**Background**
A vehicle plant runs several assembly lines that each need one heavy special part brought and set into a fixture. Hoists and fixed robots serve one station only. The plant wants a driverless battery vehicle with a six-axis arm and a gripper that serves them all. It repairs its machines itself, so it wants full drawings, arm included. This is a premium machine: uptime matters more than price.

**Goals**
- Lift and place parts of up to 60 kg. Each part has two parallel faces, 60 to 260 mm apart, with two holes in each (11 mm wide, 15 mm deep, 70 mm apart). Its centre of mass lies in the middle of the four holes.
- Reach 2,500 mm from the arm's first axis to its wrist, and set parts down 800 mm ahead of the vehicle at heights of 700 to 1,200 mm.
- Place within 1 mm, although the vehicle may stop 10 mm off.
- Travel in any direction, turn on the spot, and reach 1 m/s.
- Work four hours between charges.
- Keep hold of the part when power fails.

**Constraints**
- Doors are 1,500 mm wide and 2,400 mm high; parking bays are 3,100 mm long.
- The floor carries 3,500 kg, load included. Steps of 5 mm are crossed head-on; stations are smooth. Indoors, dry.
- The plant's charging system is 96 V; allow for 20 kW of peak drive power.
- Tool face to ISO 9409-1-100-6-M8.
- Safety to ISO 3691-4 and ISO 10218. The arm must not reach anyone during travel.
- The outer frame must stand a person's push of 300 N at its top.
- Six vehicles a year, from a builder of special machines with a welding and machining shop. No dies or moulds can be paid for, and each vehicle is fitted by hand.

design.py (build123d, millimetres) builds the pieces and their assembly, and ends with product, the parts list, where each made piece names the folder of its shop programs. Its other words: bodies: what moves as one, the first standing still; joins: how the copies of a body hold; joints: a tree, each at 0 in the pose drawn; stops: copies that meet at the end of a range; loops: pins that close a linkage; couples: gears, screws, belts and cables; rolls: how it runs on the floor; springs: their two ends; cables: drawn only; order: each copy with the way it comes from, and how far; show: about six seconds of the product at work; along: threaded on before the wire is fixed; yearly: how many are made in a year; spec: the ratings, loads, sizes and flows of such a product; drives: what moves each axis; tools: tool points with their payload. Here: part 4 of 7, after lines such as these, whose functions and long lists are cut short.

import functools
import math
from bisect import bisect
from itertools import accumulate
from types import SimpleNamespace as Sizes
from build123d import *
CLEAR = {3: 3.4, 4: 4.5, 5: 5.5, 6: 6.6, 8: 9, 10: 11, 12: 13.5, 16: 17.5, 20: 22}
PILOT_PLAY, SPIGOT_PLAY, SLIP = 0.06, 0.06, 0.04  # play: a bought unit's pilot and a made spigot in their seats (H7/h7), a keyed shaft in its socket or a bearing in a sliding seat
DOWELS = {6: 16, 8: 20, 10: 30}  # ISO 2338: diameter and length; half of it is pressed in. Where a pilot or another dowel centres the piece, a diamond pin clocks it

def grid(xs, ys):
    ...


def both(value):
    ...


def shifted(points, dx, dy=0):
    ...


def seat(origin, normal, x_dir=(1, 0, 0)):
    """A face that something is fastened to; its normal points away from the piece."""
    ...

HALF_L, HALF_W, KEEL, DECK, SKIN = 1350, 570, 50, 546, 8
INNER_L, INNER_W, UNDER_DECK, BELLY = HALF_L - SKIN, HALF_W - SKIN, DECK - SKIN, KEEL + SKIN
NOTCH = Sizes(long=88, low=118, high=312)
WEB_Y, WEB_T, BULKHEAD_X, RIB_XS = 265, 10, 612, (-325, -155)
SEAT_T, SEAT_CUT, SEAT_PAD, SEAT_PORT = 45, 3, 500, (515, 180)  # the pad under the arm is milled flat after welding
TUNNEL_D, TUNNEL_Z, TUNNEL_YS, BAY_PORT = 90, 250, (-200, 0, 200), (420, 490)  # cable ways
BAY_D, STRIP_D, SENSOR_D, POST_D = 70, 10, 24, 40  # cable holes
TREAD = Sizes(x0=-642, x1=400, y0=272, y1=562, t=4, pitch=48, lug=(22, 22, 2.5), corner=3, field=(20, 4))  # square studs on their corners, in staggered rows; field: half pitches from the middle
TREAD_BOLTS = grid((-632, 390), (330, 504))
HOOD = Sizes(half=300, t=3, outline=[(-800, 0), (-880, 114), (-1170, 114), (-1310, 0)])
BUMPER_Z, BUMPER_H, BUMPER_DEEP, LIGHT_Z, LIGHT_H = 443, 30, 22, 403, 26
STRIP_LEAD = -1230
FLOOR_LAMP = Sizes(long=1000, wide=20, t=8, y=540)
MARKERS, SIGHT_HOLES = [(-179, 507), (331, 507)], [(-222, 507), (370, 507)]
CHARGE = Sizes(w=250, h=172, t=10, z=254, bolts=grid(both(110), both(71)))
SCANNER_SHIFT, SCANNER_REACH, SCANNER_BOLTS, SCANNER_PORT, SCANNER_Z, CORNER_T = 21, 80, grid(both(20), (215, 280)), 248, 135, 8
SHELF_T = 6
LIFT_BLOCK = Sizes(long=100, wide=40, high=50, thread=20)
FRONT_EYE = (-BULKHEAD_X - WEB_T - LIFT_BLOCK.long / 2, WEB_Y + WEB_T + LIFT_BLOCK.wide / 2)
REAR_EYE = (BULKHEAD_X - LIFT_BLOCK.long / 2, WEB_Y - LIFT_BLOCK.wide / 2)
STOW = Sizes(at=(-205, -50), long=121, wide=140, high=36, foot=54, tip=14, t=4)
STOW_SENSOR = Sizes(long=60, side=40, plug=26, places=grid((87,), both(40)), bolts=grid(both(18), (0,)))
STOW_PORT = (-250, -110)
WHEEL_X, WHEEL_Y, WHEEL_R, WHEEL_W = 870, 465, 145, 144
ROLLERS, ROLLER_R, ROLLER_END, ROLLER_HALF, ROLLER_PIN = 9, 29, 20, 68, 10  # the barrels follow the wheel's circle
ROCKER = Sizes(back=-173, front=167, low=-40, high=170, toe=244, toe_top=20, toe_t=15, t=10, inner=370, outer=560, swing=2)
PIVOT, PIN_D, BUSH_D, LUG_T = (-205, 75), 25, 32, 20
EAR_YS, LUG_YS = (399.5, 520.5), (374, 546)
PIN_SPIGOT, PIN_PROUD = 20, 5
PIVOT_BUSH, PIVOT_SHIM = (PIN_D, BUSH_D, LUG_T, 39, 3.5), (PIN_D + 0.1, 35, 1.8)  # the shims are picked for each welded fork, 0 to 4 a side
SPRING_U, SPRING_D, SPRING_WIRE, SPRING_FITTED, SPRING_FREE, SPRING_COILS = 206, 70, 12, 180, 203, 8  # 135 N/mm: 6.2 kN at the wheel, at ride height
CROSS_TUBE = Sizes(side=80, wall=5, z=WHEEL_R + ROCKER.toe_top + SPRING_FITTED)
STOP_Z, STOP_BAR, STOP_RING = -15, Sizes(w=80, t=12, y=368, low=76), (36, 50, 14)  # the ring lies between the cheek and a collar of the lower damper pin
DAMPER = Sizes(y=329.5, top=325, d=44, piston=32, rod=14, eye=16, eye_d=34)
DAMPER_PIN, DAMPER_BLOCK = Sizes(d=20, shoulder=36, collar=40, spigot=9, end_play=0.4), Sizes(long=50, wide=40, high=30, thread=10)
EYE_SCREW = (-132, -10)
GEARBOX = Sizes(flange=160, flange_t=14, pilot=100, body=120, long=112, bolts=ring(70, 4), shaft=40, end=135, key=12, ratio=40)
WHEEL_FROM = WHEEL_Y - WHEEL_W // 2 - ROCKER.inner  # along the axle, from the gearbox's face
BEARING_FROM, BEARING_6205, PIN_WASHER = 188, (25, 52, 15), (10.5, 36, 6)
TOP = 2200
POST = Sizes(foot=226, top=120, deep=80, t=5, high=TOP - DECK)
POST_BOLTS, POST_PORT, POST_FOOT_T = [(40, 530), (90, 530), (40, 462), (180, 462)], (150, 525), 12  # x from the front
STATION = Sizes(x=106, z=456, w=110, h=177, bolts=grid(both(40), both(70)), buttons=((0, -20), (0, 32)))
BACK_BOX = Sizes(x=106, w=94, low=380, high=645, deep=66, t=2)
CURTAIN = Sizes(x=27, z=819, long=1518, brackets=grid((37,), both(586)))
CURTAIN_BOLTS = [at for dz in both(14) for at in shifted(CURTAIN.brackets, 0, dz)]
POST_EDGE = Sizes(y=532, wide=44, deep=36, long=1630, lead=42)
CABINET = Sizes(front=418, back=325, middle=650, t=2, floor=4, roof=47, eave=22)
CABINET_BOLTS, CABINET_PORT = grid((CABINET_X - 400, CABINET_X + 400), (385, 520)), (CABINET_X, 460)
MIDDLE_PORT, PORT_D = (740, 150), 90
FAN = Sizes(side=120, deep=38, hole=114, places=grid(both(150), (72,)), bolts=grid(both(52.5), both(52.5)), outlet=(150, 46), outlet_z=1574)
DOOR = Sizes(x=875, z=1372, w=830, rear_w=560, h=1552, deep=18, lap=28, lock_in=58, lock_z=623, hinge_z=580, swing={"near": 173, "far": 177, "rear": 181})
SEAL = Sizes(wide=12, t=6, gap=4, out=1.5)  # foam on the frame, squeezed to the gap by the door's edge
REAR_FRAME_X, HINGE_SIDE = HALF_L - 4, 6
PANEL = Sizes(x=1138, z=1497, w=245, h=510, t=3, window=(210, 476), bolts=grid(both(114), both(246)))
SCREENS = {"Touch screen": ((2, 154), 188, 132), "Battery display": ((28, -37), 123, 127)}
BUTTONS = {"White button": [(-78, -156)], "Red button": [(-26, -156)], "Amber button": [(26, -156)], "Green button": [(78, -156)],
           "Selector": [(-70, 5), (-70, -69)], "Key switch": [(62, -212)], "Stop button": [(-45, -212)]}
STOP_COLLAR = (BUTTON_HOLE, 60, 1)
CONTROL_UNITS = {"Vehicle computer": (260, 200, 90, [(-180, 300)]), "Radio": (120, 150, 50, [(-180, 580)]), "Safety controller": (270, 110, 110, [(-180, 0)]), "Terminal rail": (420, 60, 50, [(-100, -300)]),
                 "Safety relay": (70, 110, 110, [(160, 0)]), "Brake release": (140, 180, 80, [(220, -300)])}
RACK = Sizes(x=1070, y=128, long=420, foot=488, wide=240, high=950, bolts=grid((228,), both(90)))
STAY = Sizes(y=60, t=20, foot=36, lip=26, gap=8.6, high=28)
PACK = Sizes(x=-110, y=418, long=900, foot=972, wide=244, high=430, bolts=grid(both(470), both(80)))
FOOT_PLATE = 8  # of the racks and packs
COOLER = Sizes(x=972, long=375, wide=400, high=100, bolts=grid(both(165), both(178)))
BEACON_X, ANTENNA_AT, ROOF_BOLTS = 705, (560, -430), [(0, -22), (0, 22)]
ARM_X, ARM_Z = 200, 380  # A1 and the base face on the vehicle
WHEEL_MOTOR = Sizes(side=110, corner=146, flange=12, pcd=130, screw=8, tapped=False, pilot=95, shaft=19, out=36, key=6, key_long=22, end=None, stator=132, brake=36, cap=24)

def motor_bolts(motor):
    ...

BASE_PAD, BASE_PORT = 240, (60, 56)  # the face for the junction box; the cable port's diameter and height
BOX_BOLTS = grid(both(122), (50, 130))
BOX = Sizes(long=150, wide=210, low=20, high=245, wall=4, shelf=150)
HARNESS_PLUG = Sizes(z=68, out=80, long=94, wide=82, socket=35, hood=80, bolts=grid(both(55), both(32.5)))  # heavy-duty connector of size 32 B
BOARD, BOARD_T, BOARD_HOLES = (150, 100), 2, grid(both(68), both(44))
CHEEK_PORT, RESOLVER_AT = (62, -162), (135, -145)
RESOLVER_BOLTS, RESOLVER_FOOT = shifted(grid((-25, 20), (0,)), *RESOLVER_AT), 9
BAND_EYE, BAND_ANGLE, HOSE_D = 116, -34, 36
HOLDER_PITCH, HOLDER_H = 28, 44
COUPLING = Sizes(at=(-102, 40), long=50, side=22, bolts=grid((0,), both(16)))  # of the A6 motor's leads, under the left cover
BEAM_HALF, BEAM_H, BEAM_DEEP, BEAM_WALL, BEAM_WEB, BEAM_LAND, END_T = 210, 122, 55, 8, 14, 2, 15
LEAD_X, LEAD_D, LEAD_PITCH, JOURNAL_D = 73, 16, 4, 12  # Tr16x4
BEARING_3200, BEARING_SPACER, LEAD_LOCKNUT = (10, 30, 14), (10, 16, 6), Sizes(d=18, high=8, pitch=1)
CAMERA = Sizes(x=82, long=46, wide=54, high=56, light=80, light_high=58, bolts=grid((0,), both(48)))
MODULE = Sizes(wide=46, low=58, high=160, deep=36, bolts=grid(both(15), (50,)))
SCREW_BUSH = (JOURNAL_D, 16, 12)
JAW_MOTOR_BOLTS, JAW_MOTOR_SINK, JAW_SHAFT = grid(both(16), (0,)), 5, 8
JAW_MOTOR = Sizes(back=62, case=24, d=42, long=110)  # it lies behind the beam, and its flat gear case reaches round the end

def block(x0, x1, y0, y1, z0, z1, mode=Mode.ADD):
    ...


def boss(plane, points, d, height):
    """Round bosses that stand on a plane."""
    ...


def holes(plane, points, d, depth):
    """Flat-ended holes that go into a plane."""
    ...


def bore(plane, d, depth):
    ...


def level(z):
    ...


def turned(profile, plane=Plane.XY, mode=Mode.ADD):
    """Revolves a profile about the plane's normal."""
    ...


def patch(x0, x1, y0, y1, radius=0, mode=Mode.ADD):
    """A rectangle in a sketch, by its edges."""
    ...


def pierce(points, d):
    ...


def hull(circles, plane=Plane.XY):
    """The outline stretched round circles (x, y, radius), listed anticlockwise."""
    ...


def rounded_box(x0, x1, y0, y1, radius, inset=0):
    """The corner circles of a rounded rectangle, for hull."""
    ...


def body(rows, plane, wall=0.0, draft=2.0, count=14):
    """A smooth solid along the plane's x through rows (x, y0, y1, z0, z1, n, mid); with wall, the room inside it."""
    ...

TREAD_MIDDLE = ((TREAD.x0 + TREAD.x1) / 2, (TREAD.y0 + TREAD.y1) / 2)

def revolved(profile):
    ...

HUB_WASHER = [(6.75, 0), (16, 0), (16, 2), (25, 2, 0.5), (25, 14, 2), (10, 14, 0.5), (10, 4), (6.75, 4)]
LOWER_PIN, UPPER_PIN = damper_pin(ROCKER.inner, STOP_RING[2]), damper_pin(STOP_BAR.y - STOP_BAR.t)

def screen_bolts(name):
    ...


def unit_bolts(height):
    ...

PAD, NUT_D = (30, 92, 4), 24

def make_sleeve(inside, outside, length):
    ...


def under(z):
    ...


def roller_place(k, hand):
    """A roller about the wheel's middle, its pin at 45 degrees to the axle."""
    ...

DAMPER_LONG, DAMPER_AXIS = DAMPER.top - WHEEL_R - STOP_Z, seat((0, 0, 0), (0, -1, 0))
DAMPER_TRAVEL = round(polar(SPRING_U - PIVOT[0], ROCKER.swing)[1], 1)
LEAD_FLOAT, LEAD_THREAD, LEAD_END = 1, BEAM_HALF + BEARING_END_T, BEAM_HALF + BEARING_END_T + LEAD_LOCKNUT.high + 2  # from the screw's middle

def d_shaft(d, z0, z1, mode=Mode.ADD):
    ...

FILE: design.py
def make_lead_screw():
    """The motor is toward -z."""
    r, journal, end, loose = JOURNAL_D / 2 - 0.02, (BEARING_3200[0] - SLIP / 2) / 2, BEAM_HALF + END_T - 4, LEAD_FLOAT - BEAM_HALF
    with BuildPart() as screw:
        turned([(0, -end), (r, -end, 0.5), (r, loose), (LEAD_D / 2, loose), (LEAD_D / 2, BEAM_HALF), (journal, BEAM_HALF), (journal, LEAD_END, 0.6), (0, LEAD_END)])
        d_shaft(JAW_SHAFT, -end, 14 - end, Mode.SUBTRACT)
    return screw.part

def make_lead_locknut():
    with BuildPart() as nut:
        add(make_sleeve(BEARING_3200[0], LEAD_LOCKNUT.d, LEAD_LOCKNUT.high))
        with Locations(level(LEAD_LOCKNUT.high / 2)), PolarLocations(LEAD_LOCKNUT.d / 2, 4):
            Box(3, 3, LEAD_LOCKNUT.high, mode=Mode.SUBTRACT)
    return nut.part


def make_lead_nut():
    r = NUT_D / 2 + 0.04
    return revolved([(LEAD_D / 2 + 0.05, -4), (14.5, -4), (14.5, 0), (r, 0), (r, 40, 0.5), (LEAD_D / 2 + 0.05, 40)])


def make_jaw_motor():
    m, r = JAW_MOTOR, JAW_SHAFT / 2 + 0.05
    with BuildPart() as motor:
        extrude(hull([(0, 0, m.d / 2), (-m.back, 0, m.d / 2 + 3)]), amount=m.case, dir=(0, 0, -1))
        turned([(0, 0), (m.d / 2, 0), (m.d / 2, 42), (m.d / 2 - 1, 42), (m.d / 2 - 1, m.long, 2), (0, m.long)], Plane.XY.shift_origin((-m.back, 0, 0)))
        boss(Plane.XY, [(0, 0)], SCREW_BUSH[1] - 0.1, 2)
        bore(level(2), 2 * r, 22)
        holes(Plane.XY, JAW_MOTOR_BOLTS, 4, 8)
    return motor.part


def make_jaw_motor_shaft():
    with BuildPart() as shaft:
        boss(level(-19.7), [(0, 0)], JAW_SHAFT, 22.7)
        d_shaft(JAW_SHAFT, 3, 17)
    return shaft.part


# ================================================================ bought: sensors, controls and electrical units
def make_scanner():
    """Hangs upside down; its back lies on x = 0, and it looks along +x."""
    with BuildPart() as housing:
        with BuildSketch(level(200)):
            with Locations((SCANNER_REACH, 0)):
                Circle(51)
            Polygon((0, -30), (60, -44), (60, 44), (0, 30), align=None)
        extrude(amount=95)
        holes(level(302), [(SCANNER_REACH, 0)], 110, 44)
        holes(SCANNER_BACK, SCANNER_BOLTS, 5, 14)
    return housing.part


SCANNER_BACK = seat((0, 0, 0), (-1, 0, 0), (0, -1, 0))


def make_scanner_lid():
    return revolved([(0, 258), (55, 258), (55, 302, 5), (0, 302)])


def make_scanner_hood():
    return revolved([(0, SCANNER_Z), (43, SCANNER_Z, 3), (46, SCANNER_Z + 14), (38, 192), (47, 200), (0, 200)])


def make_safety_edge(length, wide=BUMPER_H, deep=BUMPER_DEEP):
    """A self-adhesive contact strip along x, standing on z = 0."""
    with BuildPart() as edge:
        with BuildSketch(Plane.YZ):
            patch(-wide / 2, wide / 2, -deep, deep, 11)
            patch(-wide, wide, -2 * deep, 0, mode=Mode.SUBTRACT)
        extrude(amount=length / 2, both=True)
    return edge.part


def make_reflector():
    with BuildPart() as reflector:
        with BuildSketch():
            RectangleRounded(34, 34, 5)
        extrude(amount=4)
        chamfer(reflector.edges().group_by(Axis.Z)[-1], 1)
    return reflector.part


def make_charging_plate():
    with BuildPart() as plate:
        with BuildSketch():
            RectangleRounded(CHARGE.w, CHARGE.h, 8)
            pierce(CHARGE.bolts, CLEAR[6])
        extrude(amount=CHARGE.t)
        block(-55, 55, -48, 48, 6, CHARGE.t, Mode.SUBTRACT)
    return plate.part


def make_light_curtain():
    c = CURTAIN
    with BuildPart() as bar:
        block(c.x - 16, c.x, -c.long / 2, c.long / 2, 0, 34)
        for x, z in c.brackets:
            block(c.x - 16, x + 10, z - 24, z + 24, 0, 5)
        holes(level(5), CURTAIN_BOLTS, CLEAR[5], 5)
    return bar.part


def make_button(kind):
    """A 22 mm operator whose collar lies on z = 0."""
    with BuildPart() as head:
        turned([(0, -16), (11, -16), (11, 0), (14.5, 0), (14.5, 11, 1), (0, 11)])
        if kind == "stop":
            turned([(0, 11), (9, 11), (9, 20), (20, 20), (20, 32), (14, 38), (0, 39)])
        elif kind == "selector":
            block(-4, 4, -13, 13, 11, 27)
        elif kind == "key":
            block(-1.2, 1.2, -11, 11, 11, 38)
        else:
            turned([(0, 11), (11.5, 11), (11.5, 13, 1), (0, 13)])
    return head.part


def make_contact_block():
    with BuildPart() as contacts:
        boss(level(-18), [(0, 0)], 29, 18)
        block(-15, 15, -19, 19, -44, -18)
        bore(Plane.XY, 22, 17)
    return contacts.part


def make_screen(name):
    _, w, h = SCREENS[name]
    with BuildPart() as screen:
        with BuildSketch():
            RectangleRounded(w, h, 5)
        extrude(amount=10)
        block(-w / 2 + 16, w / 2 - 16, -h / 2 + 16, h / 2 - 16, -42, 0)
        block(*glass(name), 9, 10, Mode.SUBTRACT)
        holes(under(0), screen_bolts(name), 4, 8.5)
    return screen.part


def glass(name):
    _, w, h = SCREENS[name]
    return (-w / 2 + 22, w / 2 - 22, -h / 2 + 20, h / 2 - 20) if w > h else (-w / 2 + 16, w / 2 - 16, 0, h / 2 - 12)


def make_screen_glass(name):
    with BuildPart() as pane:
        block(*glass(name), 9, 10)
    return pane.part


def make_unit(width, height, depth):
    """An electrical unit with two lugs, standing on z = 0; its terminals lie along the lower edge."""
    with BuildPart() as unit:
        block(-width / 2, width / 2, -height / 2, height / 2, 0, depth)
        block(-15, 15, -height / 2 - 20, height / 2 + 20, 0, 3)
        block(6 - width / 2, width / 2 - 6, -height / 2, 18 - height / 2, depth - 16, depth, Mode.SUBTRACT)
        holes(level(3), unit_bolts(height), CLEAR[5], 3)
    return unit.part


def make_brake_release():
    """With a knob that selects the axis, and the hold-to-run button."""
    width, height, depth, _ = CONTROL_UNITS["Brake release"]
    with BuildPart() as unit:
        add(make_unit(width, height, depth))
        boss(level(depth), grid(both(width / 4), (height / 4,)), 29, 11)
        block(-width / 4 - 4, 4 - width / 4, height / 4 - 13, height / 4 + 13, depth, depth + 27)
    return unit.part


def floor_unit(sizes):
    block(-sizes.long / 2, sizes.long / 2, -sizes.wide / 2, sizes.wide / 2, 0, sizes.high)
    block(-sizes.foot / 2, sizes.foot / 2, -sizes.wide / 2, sizes.wide / 2, 0, FOOT_PLATE)
    holes(level(FOOT_PLATE), sizes.bolts, CLEAR[8], FOOT_PLATE)


def make_rack():
    with BuildPart() as rack:
        floor_unit(RACK)
        for z in range(560, 900, 40):
            block(RACK.long / 2 - 3, RACK.long / 2, -100, 100, z, z + 16, Mode.SUBTRACT)
    return rack.part


def make_battery_pack():
    with BuildPart() as pack:
        floor_unit(PACK)
        boss(level(PACK.high), grid(range(-375, 376, 150), both(85)), 30, 12)
        block(PACK.long / 2 - 1, PACK.long / 2 + 12, -60, 60, PACK.high - 30, PACK.high)
        for x in both(300):  # lifting eyes
            block(x - 30, x + 30, -5, 5, PACK.high, PACK.high + 46)
        holes(seat((0, -5, 0), (0, -1, 0)), grid(both(300), (PACK.high + 21,)), 26, 10)
    return pack.part


def make_cooler():
    c = COOLER
    with BuildPart() as cooler:
        loft([hull(rounded_box(-c.long / 2, c.long / 2, -c.wide / 2, c.wide / 2, 16, inset), level(z)) for z, inset in ((0, 6), (28, 6), (28.5, 0), (c.high - 8, 0), (c.high, 8))], ruled=True)
        bore(level(60), 250, 60)
        holes(under(0), c.bolts, 5, 12)
    return cooler.part


def make_cabinet_fan():
    with BuildPart() as fan:
        with BuildSketch():
            RectangleRounded(FAN.side, FAN.side, 5)
            for r in range(FAN.hole // 2, 20, -8):
                Circle(r, mode=Mode.SUBTRACT)
                Circle(r - 6)
            Rectangle(FAN.hole + 2, 4)
            Rectangle(4, FAN.hole + 2)
        extrude(amount=FAN.deep)
        holes(under(0), FAN.bolts, 4, 12)
    return fan.part


def make_roof_dome(r, high):
    with BuildPart() as dome:
        turned([(0, 0), (r, 0), (r, 0.7 * high), (0.85 * r, 0.92 * high), (0.5 * r, high), (0, high)])
        holes(under(0), ROOF_BOLTS, 5, 12)
    return dome.part


def make_stow_sensor():
    """It looks along +x."""
    s = STOW_SENSOR
    with BuildPart() as sensor:
        with BuildSketch(Plane.YZ):
            patch(-s.side / 2, s.side / 2, 0, s.side, 5)
        extrude(amount=s.long / 2, both=True)
        bore(seat((s.long / 2, 0, s.side / 2), (1, 0, 0), (0, 1, 0)), 26, 2)
        holes(level(s.side), s.bolts, CLEAR[5], s.side)
    return sensor.part


def make_stow_sensor_plug():
    s = STOW_SENSOR
    with BuildPart() as plug:
        turned([(0, 0), (16, 0), (16, 12, 2), (9, 12), (9, s.plug, 2), (0, s.plug)], seat((-s.long / 2, 0, s.side / 2), (-1, 0, 0), (0, 1, 0)))
    return plug.part


HINGE_OUT = DOOR.deep + 2  # from the frame to the hinge's pin


def make_hinge_foot():
    """About the pin, which runs along y; the frame lies at z = HINGE_OUT."""
    with BuildPart() as foot:
        block(-10, 4, -48, 48, HINGE_OUT - 3, HINGE_OUT)
        for y in (-30, 12):
            boss(seat((0, y, 0), (0, 1, 0)), [(0, 0)], 11.6, 18)
            block(-5, 3, y, y + 18, 0, HINGE_OUT)
        boss(seat((0, -12, 0), (0, 1, 0)), [(0, 0)], 6, 24)
        holes(level(HINGE_OUT), grid((-3,), both(40)), CLEAR[5], 3)
    return foot.part


def make_hinge_knuckle():
    with BuildPart() as knuckle:
        boss(seat((0, -11.8, 0), (0, 1, 0)), [(0, 0)], 11.6, 23.6)
        block(3, 6, -11.8, 11.8, 0, 16)
        holes(seat((0, 12, 0), (0, 1, 0)), [(0, 0)], 6.1, 24)
    return knuckle.part


def make_door_seal(width):
    """Before the door squeezes it."""
    with BuildPart() as strip:
        with BuildSketch():
            Rectangle(width + 2 * SEAL.out, DOOR.h + 2 * SEAL.out)
            Rectangle(width + 2 * (SEAL.out - SEAL.wide), DOOR.h + 2 * (SEAL.out - SEAL.wide), mode=Mode.SUBTRACT)
        extrude(amount=SEAL.t)
    return strip.part


EARTH_BOSS = 12


def make_earth_boss():
    return revolved([(0, 0), (10, 0), (10, EARTH_BOSS, 1), (3, EARTH_BOSS), (3, 1.5), (0, 1.5)])


RING_TERMINAL_BARE_HOLE = 6.4  # hole in the palm
RING_TERMINAL_BARE_B = 12  # palm width
RING_TERMINAL_BARE_T = 2.0  # palm thickness
RING_TERMINAL_BARE_L = 30  # length overall
RING_TERMINAL_BARE_TUBE = 7.5  # tube diameter
RING_TERMINAL_BARE_INNER = 5.5  # tube bore
RING_TERMINAL_BARE_BARREL = 11  # tube length for the crimp


def make_ring_terminal_bare_lug():
    end = RING_TERMINAL_BARE_L - RING_TERMINAL_BARE_B / 2
    with BuildPart() as lug:
        with BuildSketch():
            Circle(RING_TERMINAL_BARE_B / 2)
            with Locations((RING_TERMINAL_BARE_B / 4, 0)):
                Rectangle(RING_TERMINAL_BARE_B / 2 + 0.2, RING_TERMINAL_BARE_B)
            Circle(RING_TERMINAL_BARE_HOLE / 2, mode=Mode.SUBTRACT)
        extrude(amount=RING_TERMINAL_BARE_T)
        with BuildSketch(Plane.YZ.offset(RING_TERMINAL_BARE_B / 2)):  # the flat palm opens into the tube
            with Locations((0, RING_TERMINAL_BARE_T / 2)):
                RectangleRounded(RING_TERMINAL_BARE_B, RING_TERMINAL_BARE_T, 0.2 * RING_TERMINAL_BARE_T)
        with BuildSketch(Plane.YZ.offset(end - RING_TERMINAL_BARE_BARREL)):
            with Locations((0, RING_TERMINAL_BARE_TUBE / 2)):
                RectangleRounded(RING_TERMINAL_BARE_TUBE, RING_TERMINAL_BARE_TUBE, RING_TERMINAL_BARE_TUBE / 2 - 0.02)  # as good as round
        loft()
        with BuildSketch(Plane.YZ.offset(end - RING_TERMINAL_BARE_BARREL)):
            with Locations((0, RING_TERMINAL_BARE_TUBE / 2)):
                Circle(RING_TERMINAL_BARE_TUBE / 2)
        extrude(amount=RING_TERMINAL_BARE_BARREL)
        with BuildSketch(Plane.YZ.offset(end)):
            with Locations((0, RING_TERMINAL_BARE_TUBE / 2)):
                Circle(RING_TERMINAL_BARE_INNER / 2)
        extrude(amount=-RING_TERMINAL_BARE_BARREL, mode=Mode.SUBTRACT)
        with Locations((end - RING_TERMINAL_BARE_BARREL + 1.3, 0, RING_TERMINAL_BARE_TUBE)):
            Cylinder(0.8, RING_TERMINAL_BARE_TUBE, mode=Mode.SUBTRACT)  # to see that the wire is home
    return lug.part


def make_lock_body():
    """In a door whose outer face lies on z = 0 and whose inside lies toward +z."""
    return revolved([(6.05, -4), (14, -4, 1), (14, 0), (10, 0), (10, DOOR.deep + 1.8), (6.05, DOOR.deep + 1.8)])


TONGUE_T, TONGUE_RAMP = 4, (7, 2.8)  # its ramps, wide and deep, draw the door onto the seal
SQUARE_END = DOOR.deep + CABINET.t + TONGUE_T - 0.3


def make_lock_insert():
    with BuildPart() as insert:
        boss(level(-3), [(0, 0)], 12, DOOR.deep + CABINET.t + 3)
        block(-4, 4, -4, 4, DOOR.deep + CABINET.t, SQUARE_END)
        block(-1, 1, -4, 4, -3, 0, Mode.SUBTRACT)
        bore(level(SQUARE_END), 6, 12)
    return insert.part


def make_lock_tongue():
    with BuildPart() as tongue:
        face, (wide, deep) = DOOR.deep + CABINET.t, TONGUE_RAMP
        with BuildSketch(level(face)):
            patch(-10, 44, -10, 10, 5)
        extrude(amount=TONGUE_T)
        with BuildSketch(Plane.YZ.offset(14)):
            Polygon((10 - wide, face), (10, face), (10, face + deep), align=None)
            mirror(about=Plane.YZ)
        extrude(amount=30, mode=Mode.SUBTRACT)
        block(-4, 4, -4, 4, 0, 30, Mode.SUBTRACT)
    return tongue.part


BOX_LID_BOLTS = grid(both(BOX.wide / 2 - 11), both(BOX.long / 2 - 11))
BOX_TOP = seat((0, BOX.high - 5, BOX.long / 2), (0, 1, 0))
BOARD_SEAT = seat((0, BOX.shelf, BOX.long / 2), (0, 1, 0))
PLUG_SEAT = seat((BOX.wide / 2, HARNESS_PLUG.z, HARNESS_PLUG.out), (1, 0, 0), (0, 0, -1))


def make_junction_box():
    b, half = BOX, BOX.wide / 2
    with BuildPart() as box:
        extrude(hull(rounded_box(-half, half, -b.long / 2, b.long / 2, 8), BOX_TOP), amount=b.high - 5 - b.low, dir=(0, -1, 0))
        block(-136, 136, 36, 144, 0, 8)
        block(b.wall - half, half - b.wall, b.low + b.wall, b.high, b.wall, b.long - b.wall, Mode.SUBTRACT)
        for side in (-1, 1):
            block(side * 62, side * (half - 1), b.shelf - 10, b.shelf, 2, b.long - 2)
        boss(BOX_TOP.offset(-25), BOX_LID_BOLTS, 18, 25)
        holes(BOX_TOP, BOX_LID_BOLTS, 5, 14)
        holes(BOARD_SEAT, BOARD_HOLES, 3, 10)
        holes(level(8), BOX_BOLTS, CLEAR[8], 8)
        holes(level(b.wall), [(0, BASE_PORT[1])], BASE_PORT[0], b.wall)
        with BuildSketch(PLUG_SEAT):
            Rectangle(HARNESS_PLUG.long - 12, HARNESS_PLUG.wide - 10)
        extrude(amount=-b.wall, mode=Mode.SUBTRACT)
        holes(PLUG_SEAT, HARNESS_PLUG.bolts, 5, b.wall)
    return box.part


def make_harness_socket():
    p = HARNESS_PLUG
    with BuildPart() as socket:
        for length, width, height in ((p.long + 30, p.wide + 8, 5), (p.long, p.wide, p.socket)):
            with BuildSketch():
                RectangleRounded(length, width, 5)
            extrude(amount=height)
        holes(level(5), p.bolts, CLEAR[5], 5)
    return socket.part


def make_harness_plug():
    p = HARNESS_PLUG
    with BuildPart() as hood:
        with BuildSketch(level(p.socket)):
            RectangleRounded(p.long, p.wide, 10)
        extrude(amount=p.hood)
        chamfer(hood.edges().group_by(Axis.Z)[-1], 6)
    return hood.part


def make_lead_coupling():
    c = COUPLING
    with BuildPart() as coupling:
        boss(seat((-c.long / 2, 0, c.side / 2 + 1), (1, 0, 0), (0, 1, 0)), [(0, 0)], c.side, c.long)
        block(-6, 6, -20, 20, 0, 4)
        holes(level(4), c.bolts, CLEAR[4], 4)
    return coupling.part


def make_junction_lid():
    with BuildPart() as lid:
        with BuildSketch():
            RectangleRounded(BOX.wide, BOX.long, 8)
            pierce(BOX_LID_BOLTS, CLEAR[5])
        extrude(amount=5)
    return lid.part


def make_resolver_box():
    feet = shifted(RESOLVER_BOLTS, -RESOLVER_AT[0], -RESOLVER_AT[1])
    with BuildPart() as box:
        boss(Plane.XY, feet, 24, 14)
        with BuildSketch(level(14)):
            patch(-43, 107, -35, 68, 8)
        extrude(amount=96)
        holes(level(110), feet, 12, 110 - RESOLVER_FOOT)
        holes(level(RESOLVER_FOOT), feet, CLEAR[6], RESOLVER_FOOT)
    return box.part


def make_hose_holder():
    """The hose passes along y."""
    with BuildPart() as holder:
        with BuildSketch(Plane.XZ):
            patch(-36, 36, 0, HOLDER_H, 3)
            pierce([(0, HOLDER_H / 2)], HOSE_D + 2)
        extrude(amount=18, both=True)
        holes(level(HOLDER_H), grid(both(HOLDER_PITCH), (0,)), CLEAR[5], HOLDER_H)
    return holder.part


def make_tool_module():
    m = MODULE
    with BuildPart() as module:
        with BuildSketch():
            patch(-m.wide / 2, m.wide / 2, m.low, m.high, 5)
        extrude(amount=m.deep)
        block(-m.wide / 2, m.wide / 2, m.bolts[0][1] - 10, m.low + 5, 0, 4)
        boss(level(m.deep), grid((0,), (80, 110, 140)), 15, 10)
        holes(level(4), m.bolts, CLEAR[5], 4)
    return module.part


def make_camera():
    c, end = CAMERA, CAMERA.high + CAMERA.light_high
    with BuildPart() as camera:
        with BuildSketch():
            RectangleRounded(c.long, c.wide, 5)
        extrude(amount=c.high)
        with BuildSketch():
            SlotCenterToCenter(math.dist(*c.bolts), 22, rotation=90)
        extrude(amount=4)
        turned([(0, c.high), (c.light / 2, c.high, 5), (c.light / 2, end, 2), (c.light / 2 - 5, end), (16, end - 14), (0, end - 14)])
        holes(level(4), c.bolts, CLEAR[5], 4)
    return camera.part


def make_bearing_ring(sizes, outer):
    bore_d, outside, width = sizes
    race = bore_d + 0.32 * (outside - bore_d)
    return make_sleeve(race + 0.5, outside, width) if outer else make_sleeve(bore_d, race, width)


def make_thin_bearing_ring(sizes, outer):
    bore_d, outside, width = sizes
    rim, land, bead = (bore_d / 2 + share * (outside - bore_d) / 2 for share in ((1, 0.68, 0.8) if outer else (0, 0.32, 0.79)))
    edge = 1.45 if outer else 1.5
    with BuildPart() as bearing:
        turned([(rim, 0, 0.9), (land, 0), (land, edge), (bead, edge), (bead, width - edge), (land, width - edge), (land, width), (rim, width, 0.9)])
    return bearing.part


# ================================================================ layout: where each copy stands, what it moves with, and when it is fitted
PLACES, BODIES = {}, {"frame": []}
JOINS, JOINTS, LOOPS, COUPLES, DRIVES, STOPS, SPRINGS, WHEELS, CABLES = ([] for _ in range(9))
UP, DOWN, AHEAD, BACK = (0, 0, 1), (0, 0, -1), (1, 0, 0), (-1, 0, 0)
HERE, FLIP, SIDES = Location(), Rot(180, 0, 0), ((-1, "near"), (1, "far"))


def on(origin, normal, x_dir=(1, 0, 0)):
    return seat(origin, normal, x_dir).location


def lift(z):
    return Pos(0, 0, z)


def point(at, *local):
    return [round(v, 3) + 0 for v in (at * Pos(*local)).position] if local else point(at, 0, 0, 0)


def heading(at, way=UP):
    return [round(v, 6) + 0 for v in (at * Pos(*way)).position - at.position]


def upright(y0, y1, x=0, z=0, end=1):
    """The place of a plate that stands between y0 and y1, drawn along end * x and up."""
    return on((x, max(y0, y1) if end > 0 else min(y0, y1), z), (0, -end, 0), (end, 0, 0))


def across(x, y=0, z=0):
    """The place of a plate that stands across the vehicle, from x rearward."""
    return on((x, y, z), (1, 0, 0), (0, 1, 0))


def lying(side, z, t, x=0):
    """The place of a plate that is drawn for the far side, and turned over for the near side."""
    return Pos(x, 0, z) if side > 0 else Pos(x, 0, z + t) * FLIP


def facing(x, y, z, way):
    """A face that looks along a level way, with its y up."""
    return on((x, y, z), (*way, 0), (-way[1], way[0], 0))


def place(name, at, body):
    PLACES.setdefault(name, []).append(at)
    BODIES.setdefault(body, []).append(copy := f"{name}-{len(PLACES[name])}")
    return copy


def join(how, copy, *others):
    JOINS.extend([copy, other, how] for other in others)
    return copy


def hinge(name, parent, at, way=UP, **more):
    """A hinge that moves the body of its own name."""
    JOINTS.append({"name": name, "type": "hinge", "on": parent, "moves": more.pop("moves", name), "at": point(at), "axis": heading(at, way), **more})


class Stage:
    """Steps of assembly; ways are given in the coordinates of the piece that comes in."""

    def __init__(self, name, body="frame"):
        self.name, self.body, self.steps = name, body, []

    def enter(self, copies, at, way, travel):
        self.steps.append({"put": copies, **({"from": heading(at, way), "travel": travel} if self.steps and way else {})})
        return copies

    def put(self, name, at, way=UP, travel=100, body=None):
        return self.enter([place(name, at, body or self.body)], at, way, travel)[0]

    def unit(self, parts, way=UP, travel=200):
        """The parts (name, place, body) of one bought unit."""
        return self.enter([place(*part) for part in parts], parts[0][1], way, travel)

    def screws(self, m, length, at, points=((0, 0),), body=None, kind="Screw"):
        return self.enter([place(f"{kind} M{m}x{length}", at * Pos(*p), body or self.body) for p in points], at, UP, length + 5)

    def reach_in(self, *moves):
        """The last step's copies come round a corner: its straight move, then these, from their place outward."""
        step = self.steps[-1]
        first = [round(v * step["travel"], 3) for v in step["from"]]
        self.steps[-1] = {"put": step["put"], "path": [first, *map(list, moves)]}

    def buttons(self, m, length, at, points, body=None):
        return self.screws(m, length, at, points, body, "Button screw")

    def take(self, group, at=HERE, way=UP, travel=200):
        step = {"put": ["@" + group.name], **({"from": heading(at, way), "travel": travel} if self.steps else {})}
        self.steps += [{"group": group.name, "steps": group.steps}, step]


def grommet(stage, hole, face, plate):
    join("press", stage.put(f"Grommet {hole}", face, travel=12), plate)


def dowels(stage, d, face, points, piece):
    """Dowels that are pressed half into a face of a piece."""
    for at in points:
        join("press", stage.put(f"Dowel {d}", face * Pos(*at, -DOWELS[d] / 2), travel=DOWELS[d]), piece)


def clocking_pin(stage, d, face, points, piece, about=(0, 0)):
    """A diamond pin, pressed half into a face of a piece, with its lands square to the line from what centres the joint."""
    (x, y), = points
    at = face * Pos(x, y, -DOWELS[d] / 2) * Rot(0, 0, math.degrees(math.atan2(y - about[1], x - about[0])))
    join("press", stage.put(f"Diamond pin {d}", at, travel=DOWELS[d]), piece)


def pin_pair(stage, d, face, points, piece):
    """A round dowel and a diamond pin."""
    dowels(stage, d, face, points[:1], piece)
    clocking_pin(stage, d, face, points[1:], piece, points[0])


def pinned(name, at, body, *pins):
    """A piece whose diamond pins (diameter, face, points) are pressed in on the bench; gives the group and the piece."""
    group = Stage(name.lower(), body)
    piece = group.put(name, at)
    for d, face, points in pins:
        clocking_pin(group, d, at * face.location, points, piece)
    return group, piece


# Bosses for the protective bonding; their faces stay bare
DOOR_SKIN = DOOR.deep - CABINET.t
EARTHS = {"hull": on((1300, 287, DECK), UP, (0, -1, 0)), "cabinets": facing(1200, CABINET.back, 1600, (0, -1)),
          "rear door": facing(REAR_FRAME_X + DOOR_SKIN, -170, 1800, (-1, 0)), "rear cabinet": facing(1270, -CABINET.back, 1800, (0, 1)),
          **{f"{name} {spot}": at for s, name in SIDES for spot, at in (("door", facing(570, s * (HALF_W + DOOR_SKIN), 800, (0, -s))), ("rack", facing(1100, s * CABINET.back, 1700, (0, -s))),
                                                                        ("cabinet", facing(CABINET.front + CABINET.t, s * 470, 800, (1, 0))))}}


def weld_earth(stage, spot, sheet):
    join("weld", stage.put("Earth boss", EARTHS[spot], travel=20), sheet)


def fit_earth(stage, spot):
    stage.put("Earth lug", EARTHS[spot] * lift(EARTH_BOSS) * Rot(0, 0, -90), travel=15)
    stage.screws(6, 10, EARTHS[spot] * lift(EARTH_BOSS + RING_TERMINAL_BARE_T))
    if spot in ("hull", "cabinets", "rear cabinet", "near rack", "far rack"):  # through the rear door
        stage.reach_in((0, -math.copysign(100, EARTHS[spot].position.Y), 100), (400, 0, 0))


# ---------------------------------------------------------------- hull
def weld_hull():
    """MIG fillets throughout; threads, pin bores and the arm's pad are cut after welding, and all cut edges are deburred."""
    hull = Stage("hull")
    weld = lambda name, at, way, *others, travel=100: join("weld", hull.put(name, at, way, travel), *others)
    top = (0, 1, 0)
    belly = hull.put("Belly plate", lift(KEEL))
    webs = [weld("Web", upright(s * WEB_Y, s * (WEB_Y + WEB_T)), top, belly) for s, _ in SIDES]
    front = weld("Front bulkhead", across(-BULKHEAD_X - WEB_T), DOWN, belly, *webs, travel=250)
    rear = weld("Rear bulkhead", across(BULKHEAD_X), UP, belly, *webs)
    ribs = [weld("Rib", across(x - WEB_T / 2), top, belly, *webs, travel=520) for x in RIB_XS]
    pad = weld("Arm seat", Pos(ARM_X, 0, ARM_Z + SEAT_CUT - SEAT_T), UP, ribs[1], rear, *webs, travel=250)
    weld("Well floor", HERE, UP, ribs[0], *webs, travel=250)
    blocks = [weld("Lifting block", Pos(FRONT_EYE[0], s * FRONT_EYE[1], UNDER_DECK - LIFT_BLOCK.high), UP, web, front) for (s, _), web in zip(SIDES, webs)]
    deck = weld("Deck plate", lift(UNDER_DECK), UP, front, rear, *webs, *ribs, *blocks)
    for (s, _), web in zip(SIDES, webs):
        weld("Lifting block", Pos(REAR_EYE[0], s * REAR_EYE[1], DECK - LIFT_BLOCK.high), UP, web, rear)
    ends = [weld("Front plate", across(-HALF_L), DOWN, deck), weld("Rear plate", across(INNER_L), UP, deck)]
    sides = [weld("Side plate", upright(s * INNER_W, s * HALF_W), (0, 0, -s), deck, belly, front, rear, *ends) for s, _ in SIDES]
    ports = []  # cable holes: diameter, face and plate
    for end, bulkhead, plate in zip((-1, 1), (front, rear), ends):
        x = end * (WHEEL_X + SPRING_U)
        tube = weld("Cross tube", Pos(x, 0, CROSS_TUBE.z + CROSS_TUBE.side / 2), DOWN, *sides, travel=450)
        for (s, _), side in zip(SIDES, sides):
            weld("Spring spigot", Pos(x, s * WHEEL_Y, CROSS_TUBE.z) * FLIP, UP, tube)
            bar = weld("Stop bar", upright(s * STOP_BAR.y, s * (STOP_BAR.y - STOP_BAR.t), x), (0, -1, 0), tube, travel=350)
            weld("Damper block", facing(x, s * STOP_BAR.y, DAMPER.top, (0, s)), (0, -1, 0), bar, tube, travel=350)
            for name, y in zip(("Inner pivot lug", "Pivot lug"), LUG_YS):
                weld(name, upright(s * y - LUG_T / 2, s * y + LUG_T / 2, end * (WHEEL_X + PIVOT[0]), WHEEL_R + PIVOT[1], -end), BACK, bulkhead)
            along = (-end / math.sqrt(2), s / math.sqrt(2), 0)
            outward = corner(end, s)
            at = on(outward.position - Vector(heading(outward)) * CORNER_T * (end * s > 0), (along[1], -along[0], 0), along)
            diagonal = weld("Corner plate", at, (0, -1, 0), deck, travel=550)
            ports.append((SENSOR_D, outward * Pos(end * s * SCANNER_SHIFT, SCANNER_PORT, -CORNER_T) * FLIP, diagonal))
            shelf = on((end * HALF_L, s * HALF_W, NOTCH.low + SHELF_T * (end * s < 0)), (0, 0, end * s), (end, 0, 0))
            weld("Corner shelf", shelf, (0.707, 0.707, 0), side, plate, diagonal, travel=150)
    hood = weld("Hood", lift(DECK), UP, deck)
    for s, _ in SIDES:
        weld("Hood cheek", upright(s * HOOD.half, s * (HOOD.half - HOOD.t), z=DECK), top, hood, deck, travel=150)
    for s, _ in SIDES:
        weld("Rack stay", upright(s * STAY.y, s * (STAY.y + STAY.t), RACK.x - RACK.foot / 2 - 2, DECK), top, deck)
    weld("Stow bracket", Pos(*STOW.at, DECK), UP, deck)
    weld_earth(hull, "hull", deck)

    behind, below = lambda x, y, z: facing(x, y, z, (1, 0)), lambda x, y: Pos(x, y, UNDER_DECK) * FLIP
    for x, plate, ys in ((-BULKHEAD_X, front, TUNNEL_YS[::2]), *((x + WEB_T / 2, rib, TUNNEL_YS[::2]) for x, rib in zip(RIB_XS, ribs)), (BULKHEAD_X + WEB_T, rear, TUNNEL_YS)):
        ports += [(TUNNEL_D, behind(x, y, TUNNEL_Z), plate) for y in ys]
    for (s, _), side, end in zip(SIDES, sides, ends):
        ports += [(PORT_D, below(x, s * y), deck) for x, y in (CABINET_PORT, MIDDLE_PORT)] + [(POST_D, below(POST_PORT[0] - HALF_L, s * POST_PORT[1]), deck)]
        ports += [(BAY_D, behind(BULKHEAD_X + WEB_T, s * BAY_PORT[0], BAY_PORT[1]), rear), (STRIP_D, Pos(FLOOR_LAMP.long / 2 - 20, s * FLOOR_LAMP.y, BELLY), belly)]
        for z in (BUMPER_Z, LIGHT_Z):
            ports += [(STRIP_D, facing(STRIP_LEAD, s * INNER_W, z, (0, -s)), side), (STRIP_D, facing(s * INNER_L, 0, z, (-s, 0)), end)]
    ports += [(PORT_D, Pos(*SEAT_PORT, ARM_Z + SEAT_CUT), pad), (SENSOR_D, Pos(*STOW_PORT, DECK), deck), (BAY_D, behind(-INNER_L, 0, CHARGE.z), ends[0])]
    for port in ports:
        grommet(hull, *port)
    return hull, belly, sides, ends


def corner(end, side):
    """The outer face of a corner plate."""
    inset = (NOTCH.long + SKIN) / 2
    return facing(end * (HALF_L - inset), side * (HALF_W - inset), 0, (end / math.sqrt(2), side / math.sqrt(2)))


def servo(stage, name, at, body, rotor, spin=0, way=DOWN, travel=150):
    """A motor whose case is turned by spin; gives its stator and its rotor."""
    parts = stage.unit([(f"{name} {part}", at * Rot(0, 0, spin), body) for part in ("stator", "brake", "resolver")] + [(f"{name} rotor", at, rotor)], way, travel)
    hinge(rotor, body, at)
    return [parts[0], parts[3]]


def drive(joint, by, rated, peak, speed):
    DRIVES.append({"joint": joint, "by": by, "rated": rated, "peak": peak, "speed": speed, "brake": True})


# ---------------------------------------------------------------- running gear
def fit_damper(vehicle, x, side, name):
    """Between the stop bar and the rocker; gives the ring on its lower pin, which ends the rocker's swing."""
    rocker, tube, rod = (f"{name} {part}" for part in ("rocker", "damper", "damper rod"))
    inward = lambda y, z: facing(x, side * y, z, (0, -side))
    upper, lower, at = inward(STOP_BAR.y - STOP_BAR.t, DAMPER.top), inward(ROCKER.inner, WHEEL_R + STOP_Z), facing(x, side * DAMPER.y, DAMPER.top, (0, side))
    vehicle.put("Upper damper pin", upper, travel=25)
    vehicle.reach_in((0, 0, -400))
    group = Stage(f"{name} damper pin", rocker)
    group.put("Lower damper pin", lower)
    stop = group.put("Stop ring", lower, DOWN, 30)
    vehicle.take(group, lower, travel=30)
    vehicle.reach_in((0, 0, -250))
    vehicle.unit([("Damper", at, tube), ("Damper rod", at, rod)], DOWN, 40)
    vehicle.reach_in((0, 0, -400))
    for face, profile, length, body in ((lower, LOWER_PIN, 90, rocker), (upper, UPPER_PIN, 80, "frame")):
        end = face * lift(profile[-1][1])
        vehicle.put("Pin washer", end, travel=90, body=body)
        vehicle.reach_in((0, 0, -400))
        vehicle.put(f"Screw M{DAMPER_BLOCK.thread}x{length}", end * lift(PIN_WASHER[2]), travel=130, body=body)
        vehicle.reach_in((0, 0, -400))
    hinge(tube, "frame", at)
    JOINTS.append({"name": rod, "type": "slide", "on": tube, "moves": rod, "at": point(at), "axis": list(UP), "range": list(both(DAMPER_TRAVEL))})
    LOOPS.append({"between": [rod, rocker], "at": point(at, 0, -DAMPER_LONG, 0), "axis": heading(at)})
    return stop

def fit_rocker(vehicle, end, side, name):
    r, rocker, wheel, rotor = ROCKER, f"{name} rocker", f"{name} wheel", f"{name} rotor"
    x, stage = end * WHEEL_X, Stage(rocker, rocker)
    level_at = lambda u, z: Pos(x + end * u, side * WHEEL_Y, WHEEL_R + z)
    cheek_at = lambda y0, y1, u=0, z=0: upright(side * y0, side * y1, x + end * u, WHEEL_R + z, end)
    axle, outward = facing(x, side * r.inner, WHEEL_R, (0, side)), (0, 0, -end * side)
    weld = lambda piece, at, way, *others: join("weld", stage.put(piece, at, way), *others)
    inner = stage.put("Inner cheek", cheek_at(r.inner, r.inner + r.t))
    walls = [weld("Rocker end", across(x + end * u - r.t / 2, side * WHEEL_Y, WHEEL_R + (r.low + r.high) / 2), (side, 0, 0), inner) for u in (r.back + r.t / 2, r.front - r.t / 2)]
    top = weld("Rocker top", level_at((r.back + r.front) / 2, r.high - r.t), UP, inner, *walls)
    toe = weld("Rocker toe", level_at((r.front + r.toe) / 2, r.toe_top - r.toe_t), UP, inner, walls[1])
    outer = weld("Outer cheek", cheek_at(r.outer - r.t, r.outer), outward, top, toe, *walls)
    seat_boss = weld("Bearing boss", axle * lift(r.outer - r.t - r.inner), UP, outer)
    weld("Spring spigot", level_at(SPRING_U, r.toe_top), UP, toe)
    weld("Damper block", facing(x + end * SPRING_U, side * (r.inner + r.t), WHEEL_R + STOP_Z, (0, side)), (0, -1, 0), inner, toe)
    ears = [weld("Rocker ear", cheek_at(y - LUG_T / 2, y + LUG_T / 2, *PIVOT), BACK, walls[0]) for y in EAR_YS]
    pivot = facing(x + end * PIVOT[0], 0, WHEEL_R + PIVOT[1], (0, side))
    ear_faces = [pivot * lift(EAR_YS[0] - LUG_T / 2) * FLIP, pivot * lift(EAR_YS[1] + LUG_T / 2)]
    for face, ear in zip(ear_faces, ears):
        join("press", stage.put("Pivot bush", face, travel=40), ear)
    stage.screws(10, 10, facing(x + end * EYE_SCREW[0], side * r.outer, WHEEL_R + EYE_SCREW[1], (0, side)))  # plugs the thread for a lifting eye

    turning, hand = axle * Rot(0, 0, -90), -end * side  # the rollers on the floor form a diamond round the vehicle's middle
    middle, handed = turning * lift(WHEEL_FROM + WHEEL_W / 2), "Right" if hand > 0 else "Left"
    rollers = [(f"{handed} wheel roller", middle * roller_place(k, hand), f"{name} roller {k + 1}") for k in range(ROLLERS)]
    _, *tyre = stage.unit([(f"{handed} wheel hub", middle, wheel), *rollers], AHEAD, 300)
    motor = axle * lift(-GEARBOX.long)
    _, output, sun = stage.unit([("Wheel gearbox case", axle, rocker), ("Wheel gearbox output", turning, wheel), ("Wheel gearbox input", motor, rotor)], DOWN)
    stage.screws(10, 25, axle * under(-GEARBOX.flange_t).location, GEARBOX.bolts)
    by = servo(stage, "Wheel motor", motor, rocker, rotor)
    stage.screws(8, 25, motor * under(-WHEEL_MOTOR.flange).location, motor_bolts(WHEEL_MOTOR))
    stub = stage.put("Stub axle", axle, body=wheel)
    outside, inside = stage.unit([("Wheel bearing outer ring", axle * lift(BEARING_FROM), rocker), ("Wheel bearing inner ring", axle * lift(BEARING_FROM), wheel)], travel=40)
    join("glue", outside, seat_boss)  # medium retaining compound
    join("press", inside, stub)
    washer = axle * lift(BEARING_FROM + BEARING_6205[2])
    stage.put("Hub washer", washer, body=wheel)
    stage.screws(12, 100, washer * lift(HUB_WASHER[-1][1]), body=wheel)
    spring_at = level_at(SPRING_U, r.toe_top)
    spring = stage.put("Rocker spring", spring_at)

    vehicle.take(stage, way=DOWN, travel=400)
    vehicle.enter([place("Pivot shim", face * lift(PIVOT_BUSH[4] + 0.2), "frame") for face in ear_faces], HERE, DOWN, 250)
    vehicle.put("Pivot pin", pivot * lift(LUG_YS[1] + LUG_T / 2 + PIN_PROUD), travel=230)
    pin_end = pivot * lift(LUG_YS[0] - LUG_T / 2) * FLIP
    vehicle.put("Pin washer", pin_end, travel=20)
    vehicle.screws(10, 25, pin_end * lift(PIN_WASHER[2]))

    hinge(rocker, "frame", pivot, range=[-r.swing, r.swing])
    stop = fit_damper(vehicle, x + end * SPRING_U, side, name)
    hinge(wheel, rocker, upright(0, 0, x, WHEEL_R) * lift(-side * WHEEL_Y))
    for _, at, roller in rollers:
        hinge(roller, wheel, at)
    STOPS.extend({"joint": rocker, "at": at, "between": [stop, f"Stop bar-{len(WHEELS) + 1}"]} for at in both(r.swing))
    SPRINGS.append({"copy": spring, "from": [rocker, point(spring_at)], "to": ["frame", point(spring_at, 0, 0, SPRING_FITTED)]})
    COUPLES.append({"follows": rotor, "drive": wheel, "ratio": -side * GEARBOX.ratio, "between": [sun, output], "unit": True})
    WHEELS.append([wheel, *tyre])
    drive(wheel, by, 185, 460, 450)


STOW_SENSORS = [Pos(*at, DECK + STOW.high) for at in shifted(STOW_SENSOR.places, *STOW.at)]


def fit_hull(vehicle, belly, sides, ends):
    for s, _ in SIDES:
        pack = Pos(PACK.x, s * PACK.y, BELLY)
        vehicle.put("Battery pack", pack, travel=520)
        vehicle.screws(8, 16, pack * lift(FOOT_PLATE), PACK.bolts)
        tread = Pos(TREAD_MIDDLE[0], s * TREAD_MIDDLE[1], DECK)
        vehicle.put("Tread plate", tread)
        vehicle.buttons(6, 12, tread * lift(TREAD.t), shifted(TREAD_BOLTS, -TREAD_MIDDLE[0], -TREAD_MIDDLE[1]))
        join("glue", vehicle.put("Floor lamp", Pos(0, s * FLOOR_LAMP.y, KEEL) * FLIP, travel=30), belly)
        for end in (-1, 1):
            at = corner(end, s) * Pos(end * s * SCANNER_SHIFT, 0) * on((0, 0, 0), (0, 1, 0), UP)
            head = at * Pos(SCANNER_REACH, 0)
            vehicle.unit([("Scanner", at, "frame"), ("Scanner lid", head, "frame"), ("Scanner hood", head, "frame")], AHEAD)
            vehicle.screws(5, 20, at * SCANNER_BACK.offset(CORNER_T).location, SCANNER_BOLTS)
    for way, plate in zip((-1, 1), ends):
        join("glue", vehicle.put("End safety edge", facing(way * HALF_L, 0, BUMPER_Z, (way, 0))), plate)
        join("glue", vehicle.put("End light strip", facing(way * HALF_L, 0, LIGHT_Z, (way, 0))), plate)
    for way, plate in zip((-1, 1), sides):
        join("glue", vehicle.put("Side safety edge", facing(0, way * HALF_W, BUMPER_Z, (0, way))), plate)
        join("glue", vehicle.put("Side light strip", facing(0, way * HALF_W, LIGHT_Z, (0, way))), plate)
        for x, z in MARKERS:
            join("glue", vehicle.put("Reflector", facing(x, way * HALF_W, z, (0, way))), plate)
    charge = facing(-HALF_L, 0, CHARGE.z, (-1, 0))
    vehicle.put("Charging plate", charge)
    vehicle.buttons(6, 16, charge * lift(CHARGE.t), CHARGE.bolts)
    for at in STOW_SENSORS:  # each reads a reflective mark on the column at A1 = 0: the reference that proves the safe positions of the arm
        vehicle.unit([(name, at, "frame") for name in ("Stow sensor", "Stow sensor plug")], travel=60)
        vehicle.screws(5, 50, at * lift(STOW_SENSOR.side), STOW_SENSOR.bolts)


# ---------------------------------------------------------------- posts and cabinets
def fit_button(stage, name, face):
    front = face * lift(PANEL.t)
    if name == "Stop button":
        stage.put("Stop collar", front, travel=10)
        front *= lift(STOP_COLLAR[2])
    stage.put(name, front, travel=30)
    stage.put("Contact block", face, DOWN, 30)


def fit_post(vehicle, side, name):
    stage, web = Stage(f"{name} post"), on((-HALF_L, side * HALF_W, DECK), (0, -side, 0))
    channel = stage.put(f"{name.capitalize()} post", web)
    join("weld", stage.put("Post foot", lying(side, DECK, POST_FOOT_T, -HALF_L), (0, 0, -side)), channel)
    join("weld", stage.put("Post cap", lying(side, TOP - POST.t, POST.t, -HALF_L), (0, 0, side)), channel)
    join("weld", stage.put("Station cover", on((BACK_BOX.x - HALF_L, side * (HALF_W - POST.t), DECK + BACK_BOX.low), UP, (-side, 0, 0)), (0, 1, 0)), channel)
    curtain = web * Pos(0, side * CURTAIN.z, POST.t)
    stage.put("Light curtain", curtain)
    stage.buttons(5, 10, curtain * lift(5), CURTAIN_BOLTS)
    station, face = Stage(f"{name} stop station"), facing(STATION.x - HALF_L, side * HALF_W, DECK + STATION.z, (0, side))
    station.put("Station plate", face)
    for button, at in zip(("Stop button", "Amber button"), STATION.buttons):
        fit_button(station, button, face * Pos(*at))
    stage.take(station, face)
    stage.buttons(5, 8, face * lift(PANEL.t), STATION.bolts)
    join("glue", stage.put("Post safety edge", on((-HALF_L, side * POST_EDGE.y, TOP - POST_EDGE.long / 2), BACK, UP)), channel)
    grommet(stage, STRIP_D, facing(POST.t - HALF_L, side * POST_EDGE.y, DECK + POST_EDGE.lead, (1, 0)), channel)
    vehicle.take(stage)
    vehicle.screws(8, 20, Pos(-HALF_L, 0, DECK + POST_FOOT_T), [(x, side * y) for x, y in POST_BOLTS])
    vehicle.reach_in((0, -side * 90, 0), (0, 0, 150), (-300, 0, 0))


def clinch_nuts(stage, sheet, face, points):
    """Nuts behind the holes of a thin sheet."""
    for nut in stage.enter([place("Clinch nut", face * Pos(*at), stage.body) for at in points], face, UP, 10):
        join("press", nut, sheet)


def fit_units(stage, face, units):
    for name, (_, height, _, places) in units.items():
        for at in places:
            stage.put(name, face * Pos(*at), travel=260)
        stage.buttons(5, 8, face * lift(3), [p for at in places for p in shifted(unit_bolts(height), *at)])


def operator_panel(body):
    stage, face = Stage("operator panel", body), facing(PANEL.x, -HALF_W - DOOR.deep, PANEL.z, (0, -1))
    stage.put("Operator plate", face)
    for name, (at, _, _) in SCREENS.items():
        stage.unit([(part, face * Pos(*at, PANEL.t), body) for part in (name, f"{name} glass")], travel=60)
        stage.screws(4, 10, face * Pos(*at) * FLIP, screen_bolts(name))
    for name, places in BUTTONS.items():
        for at in places:
            fit_button(stage, name, face * Pos(*at))
    return stage, face


def fit_door(vehicle, name, at, width, frame):
    body = f"{name} door"
    stage, pin = Stage(body, body), at * Pos(-width / 2 - HINGE_SIDE, 0, DOOR.deep - HINGE_OUT)
    leaf = stage.put(body.capitalize(), at)
    if name == "near":
        clinch_nuts(stage, leaf, at * Pos(PANEL.x - DOOR.x, DOOR.z - PANEL.z, CABINET.t), PANEL.bolts)
    weld_earth(stage, body, leaf)
    fit_earth(stage, body)
    for y in both(DOOR.hinge_z):
        join("weld", stage.unit([("Hinge knuckle", pin * Pos(0, y), body), ("Hinge foot", pin * Pos(0, y), "frame")], BACK, 30)[0], leaf)
    locks = {f"{name} lock {k + 1}": at * Pos(width / 2 - DOOR.lock_in, y) for k, y in enumerate(both(DOOR.lock_z))}
    for lock, spot in locks.items():
        stage.unit([("Lock body", spot, body), ("Lock insert", spot, lock)], DOWN, 40)
        stage.put("Lock nut", spot * lift(CABINET.t), travel=30)
        tongue = stage.put("Lock tongue", spot, travel=20, body=lock)
        stage.buttons(6, 12, spot * lift(DOOR.deep + CABINET.t + TONGUE_T), [(0, 0)], lock)
    if name == "near":
        panel, face = operator_panel(body)
        stage.take(panel, face)
        stage.buttons(5, 8, face * lift(PANEL.t), PANEL.bolts)
    join("glue", vehicle.put("Rear door seal" if name == "rear" else "Side door seal", at * lift(DOOR.deep) * FLIP), frame)
    vehicle.take(stage)
    vehicle.steps[-1] = {"put": ["@" + body], "path": [heading(at, (-18, 0, 0)), heading(at, (0, 0, -120))]}
    vehicle.buttons(5, 8, pin * lift(HINGE_OUT - 3) * FLIP, [(-3, y + dy) for y in both(DOOR.hinge_z) for dy in both(40)])
    hinge(body, "frame", pin, (0, 1, 0), range=[0, DOOR.swing[name]], after=dict.fromkeys(locks, 90), holds_by=[tongue, frame])
    for lock, spot in locks.items():
        hinge(lock, body, spot, range=[0, 90])
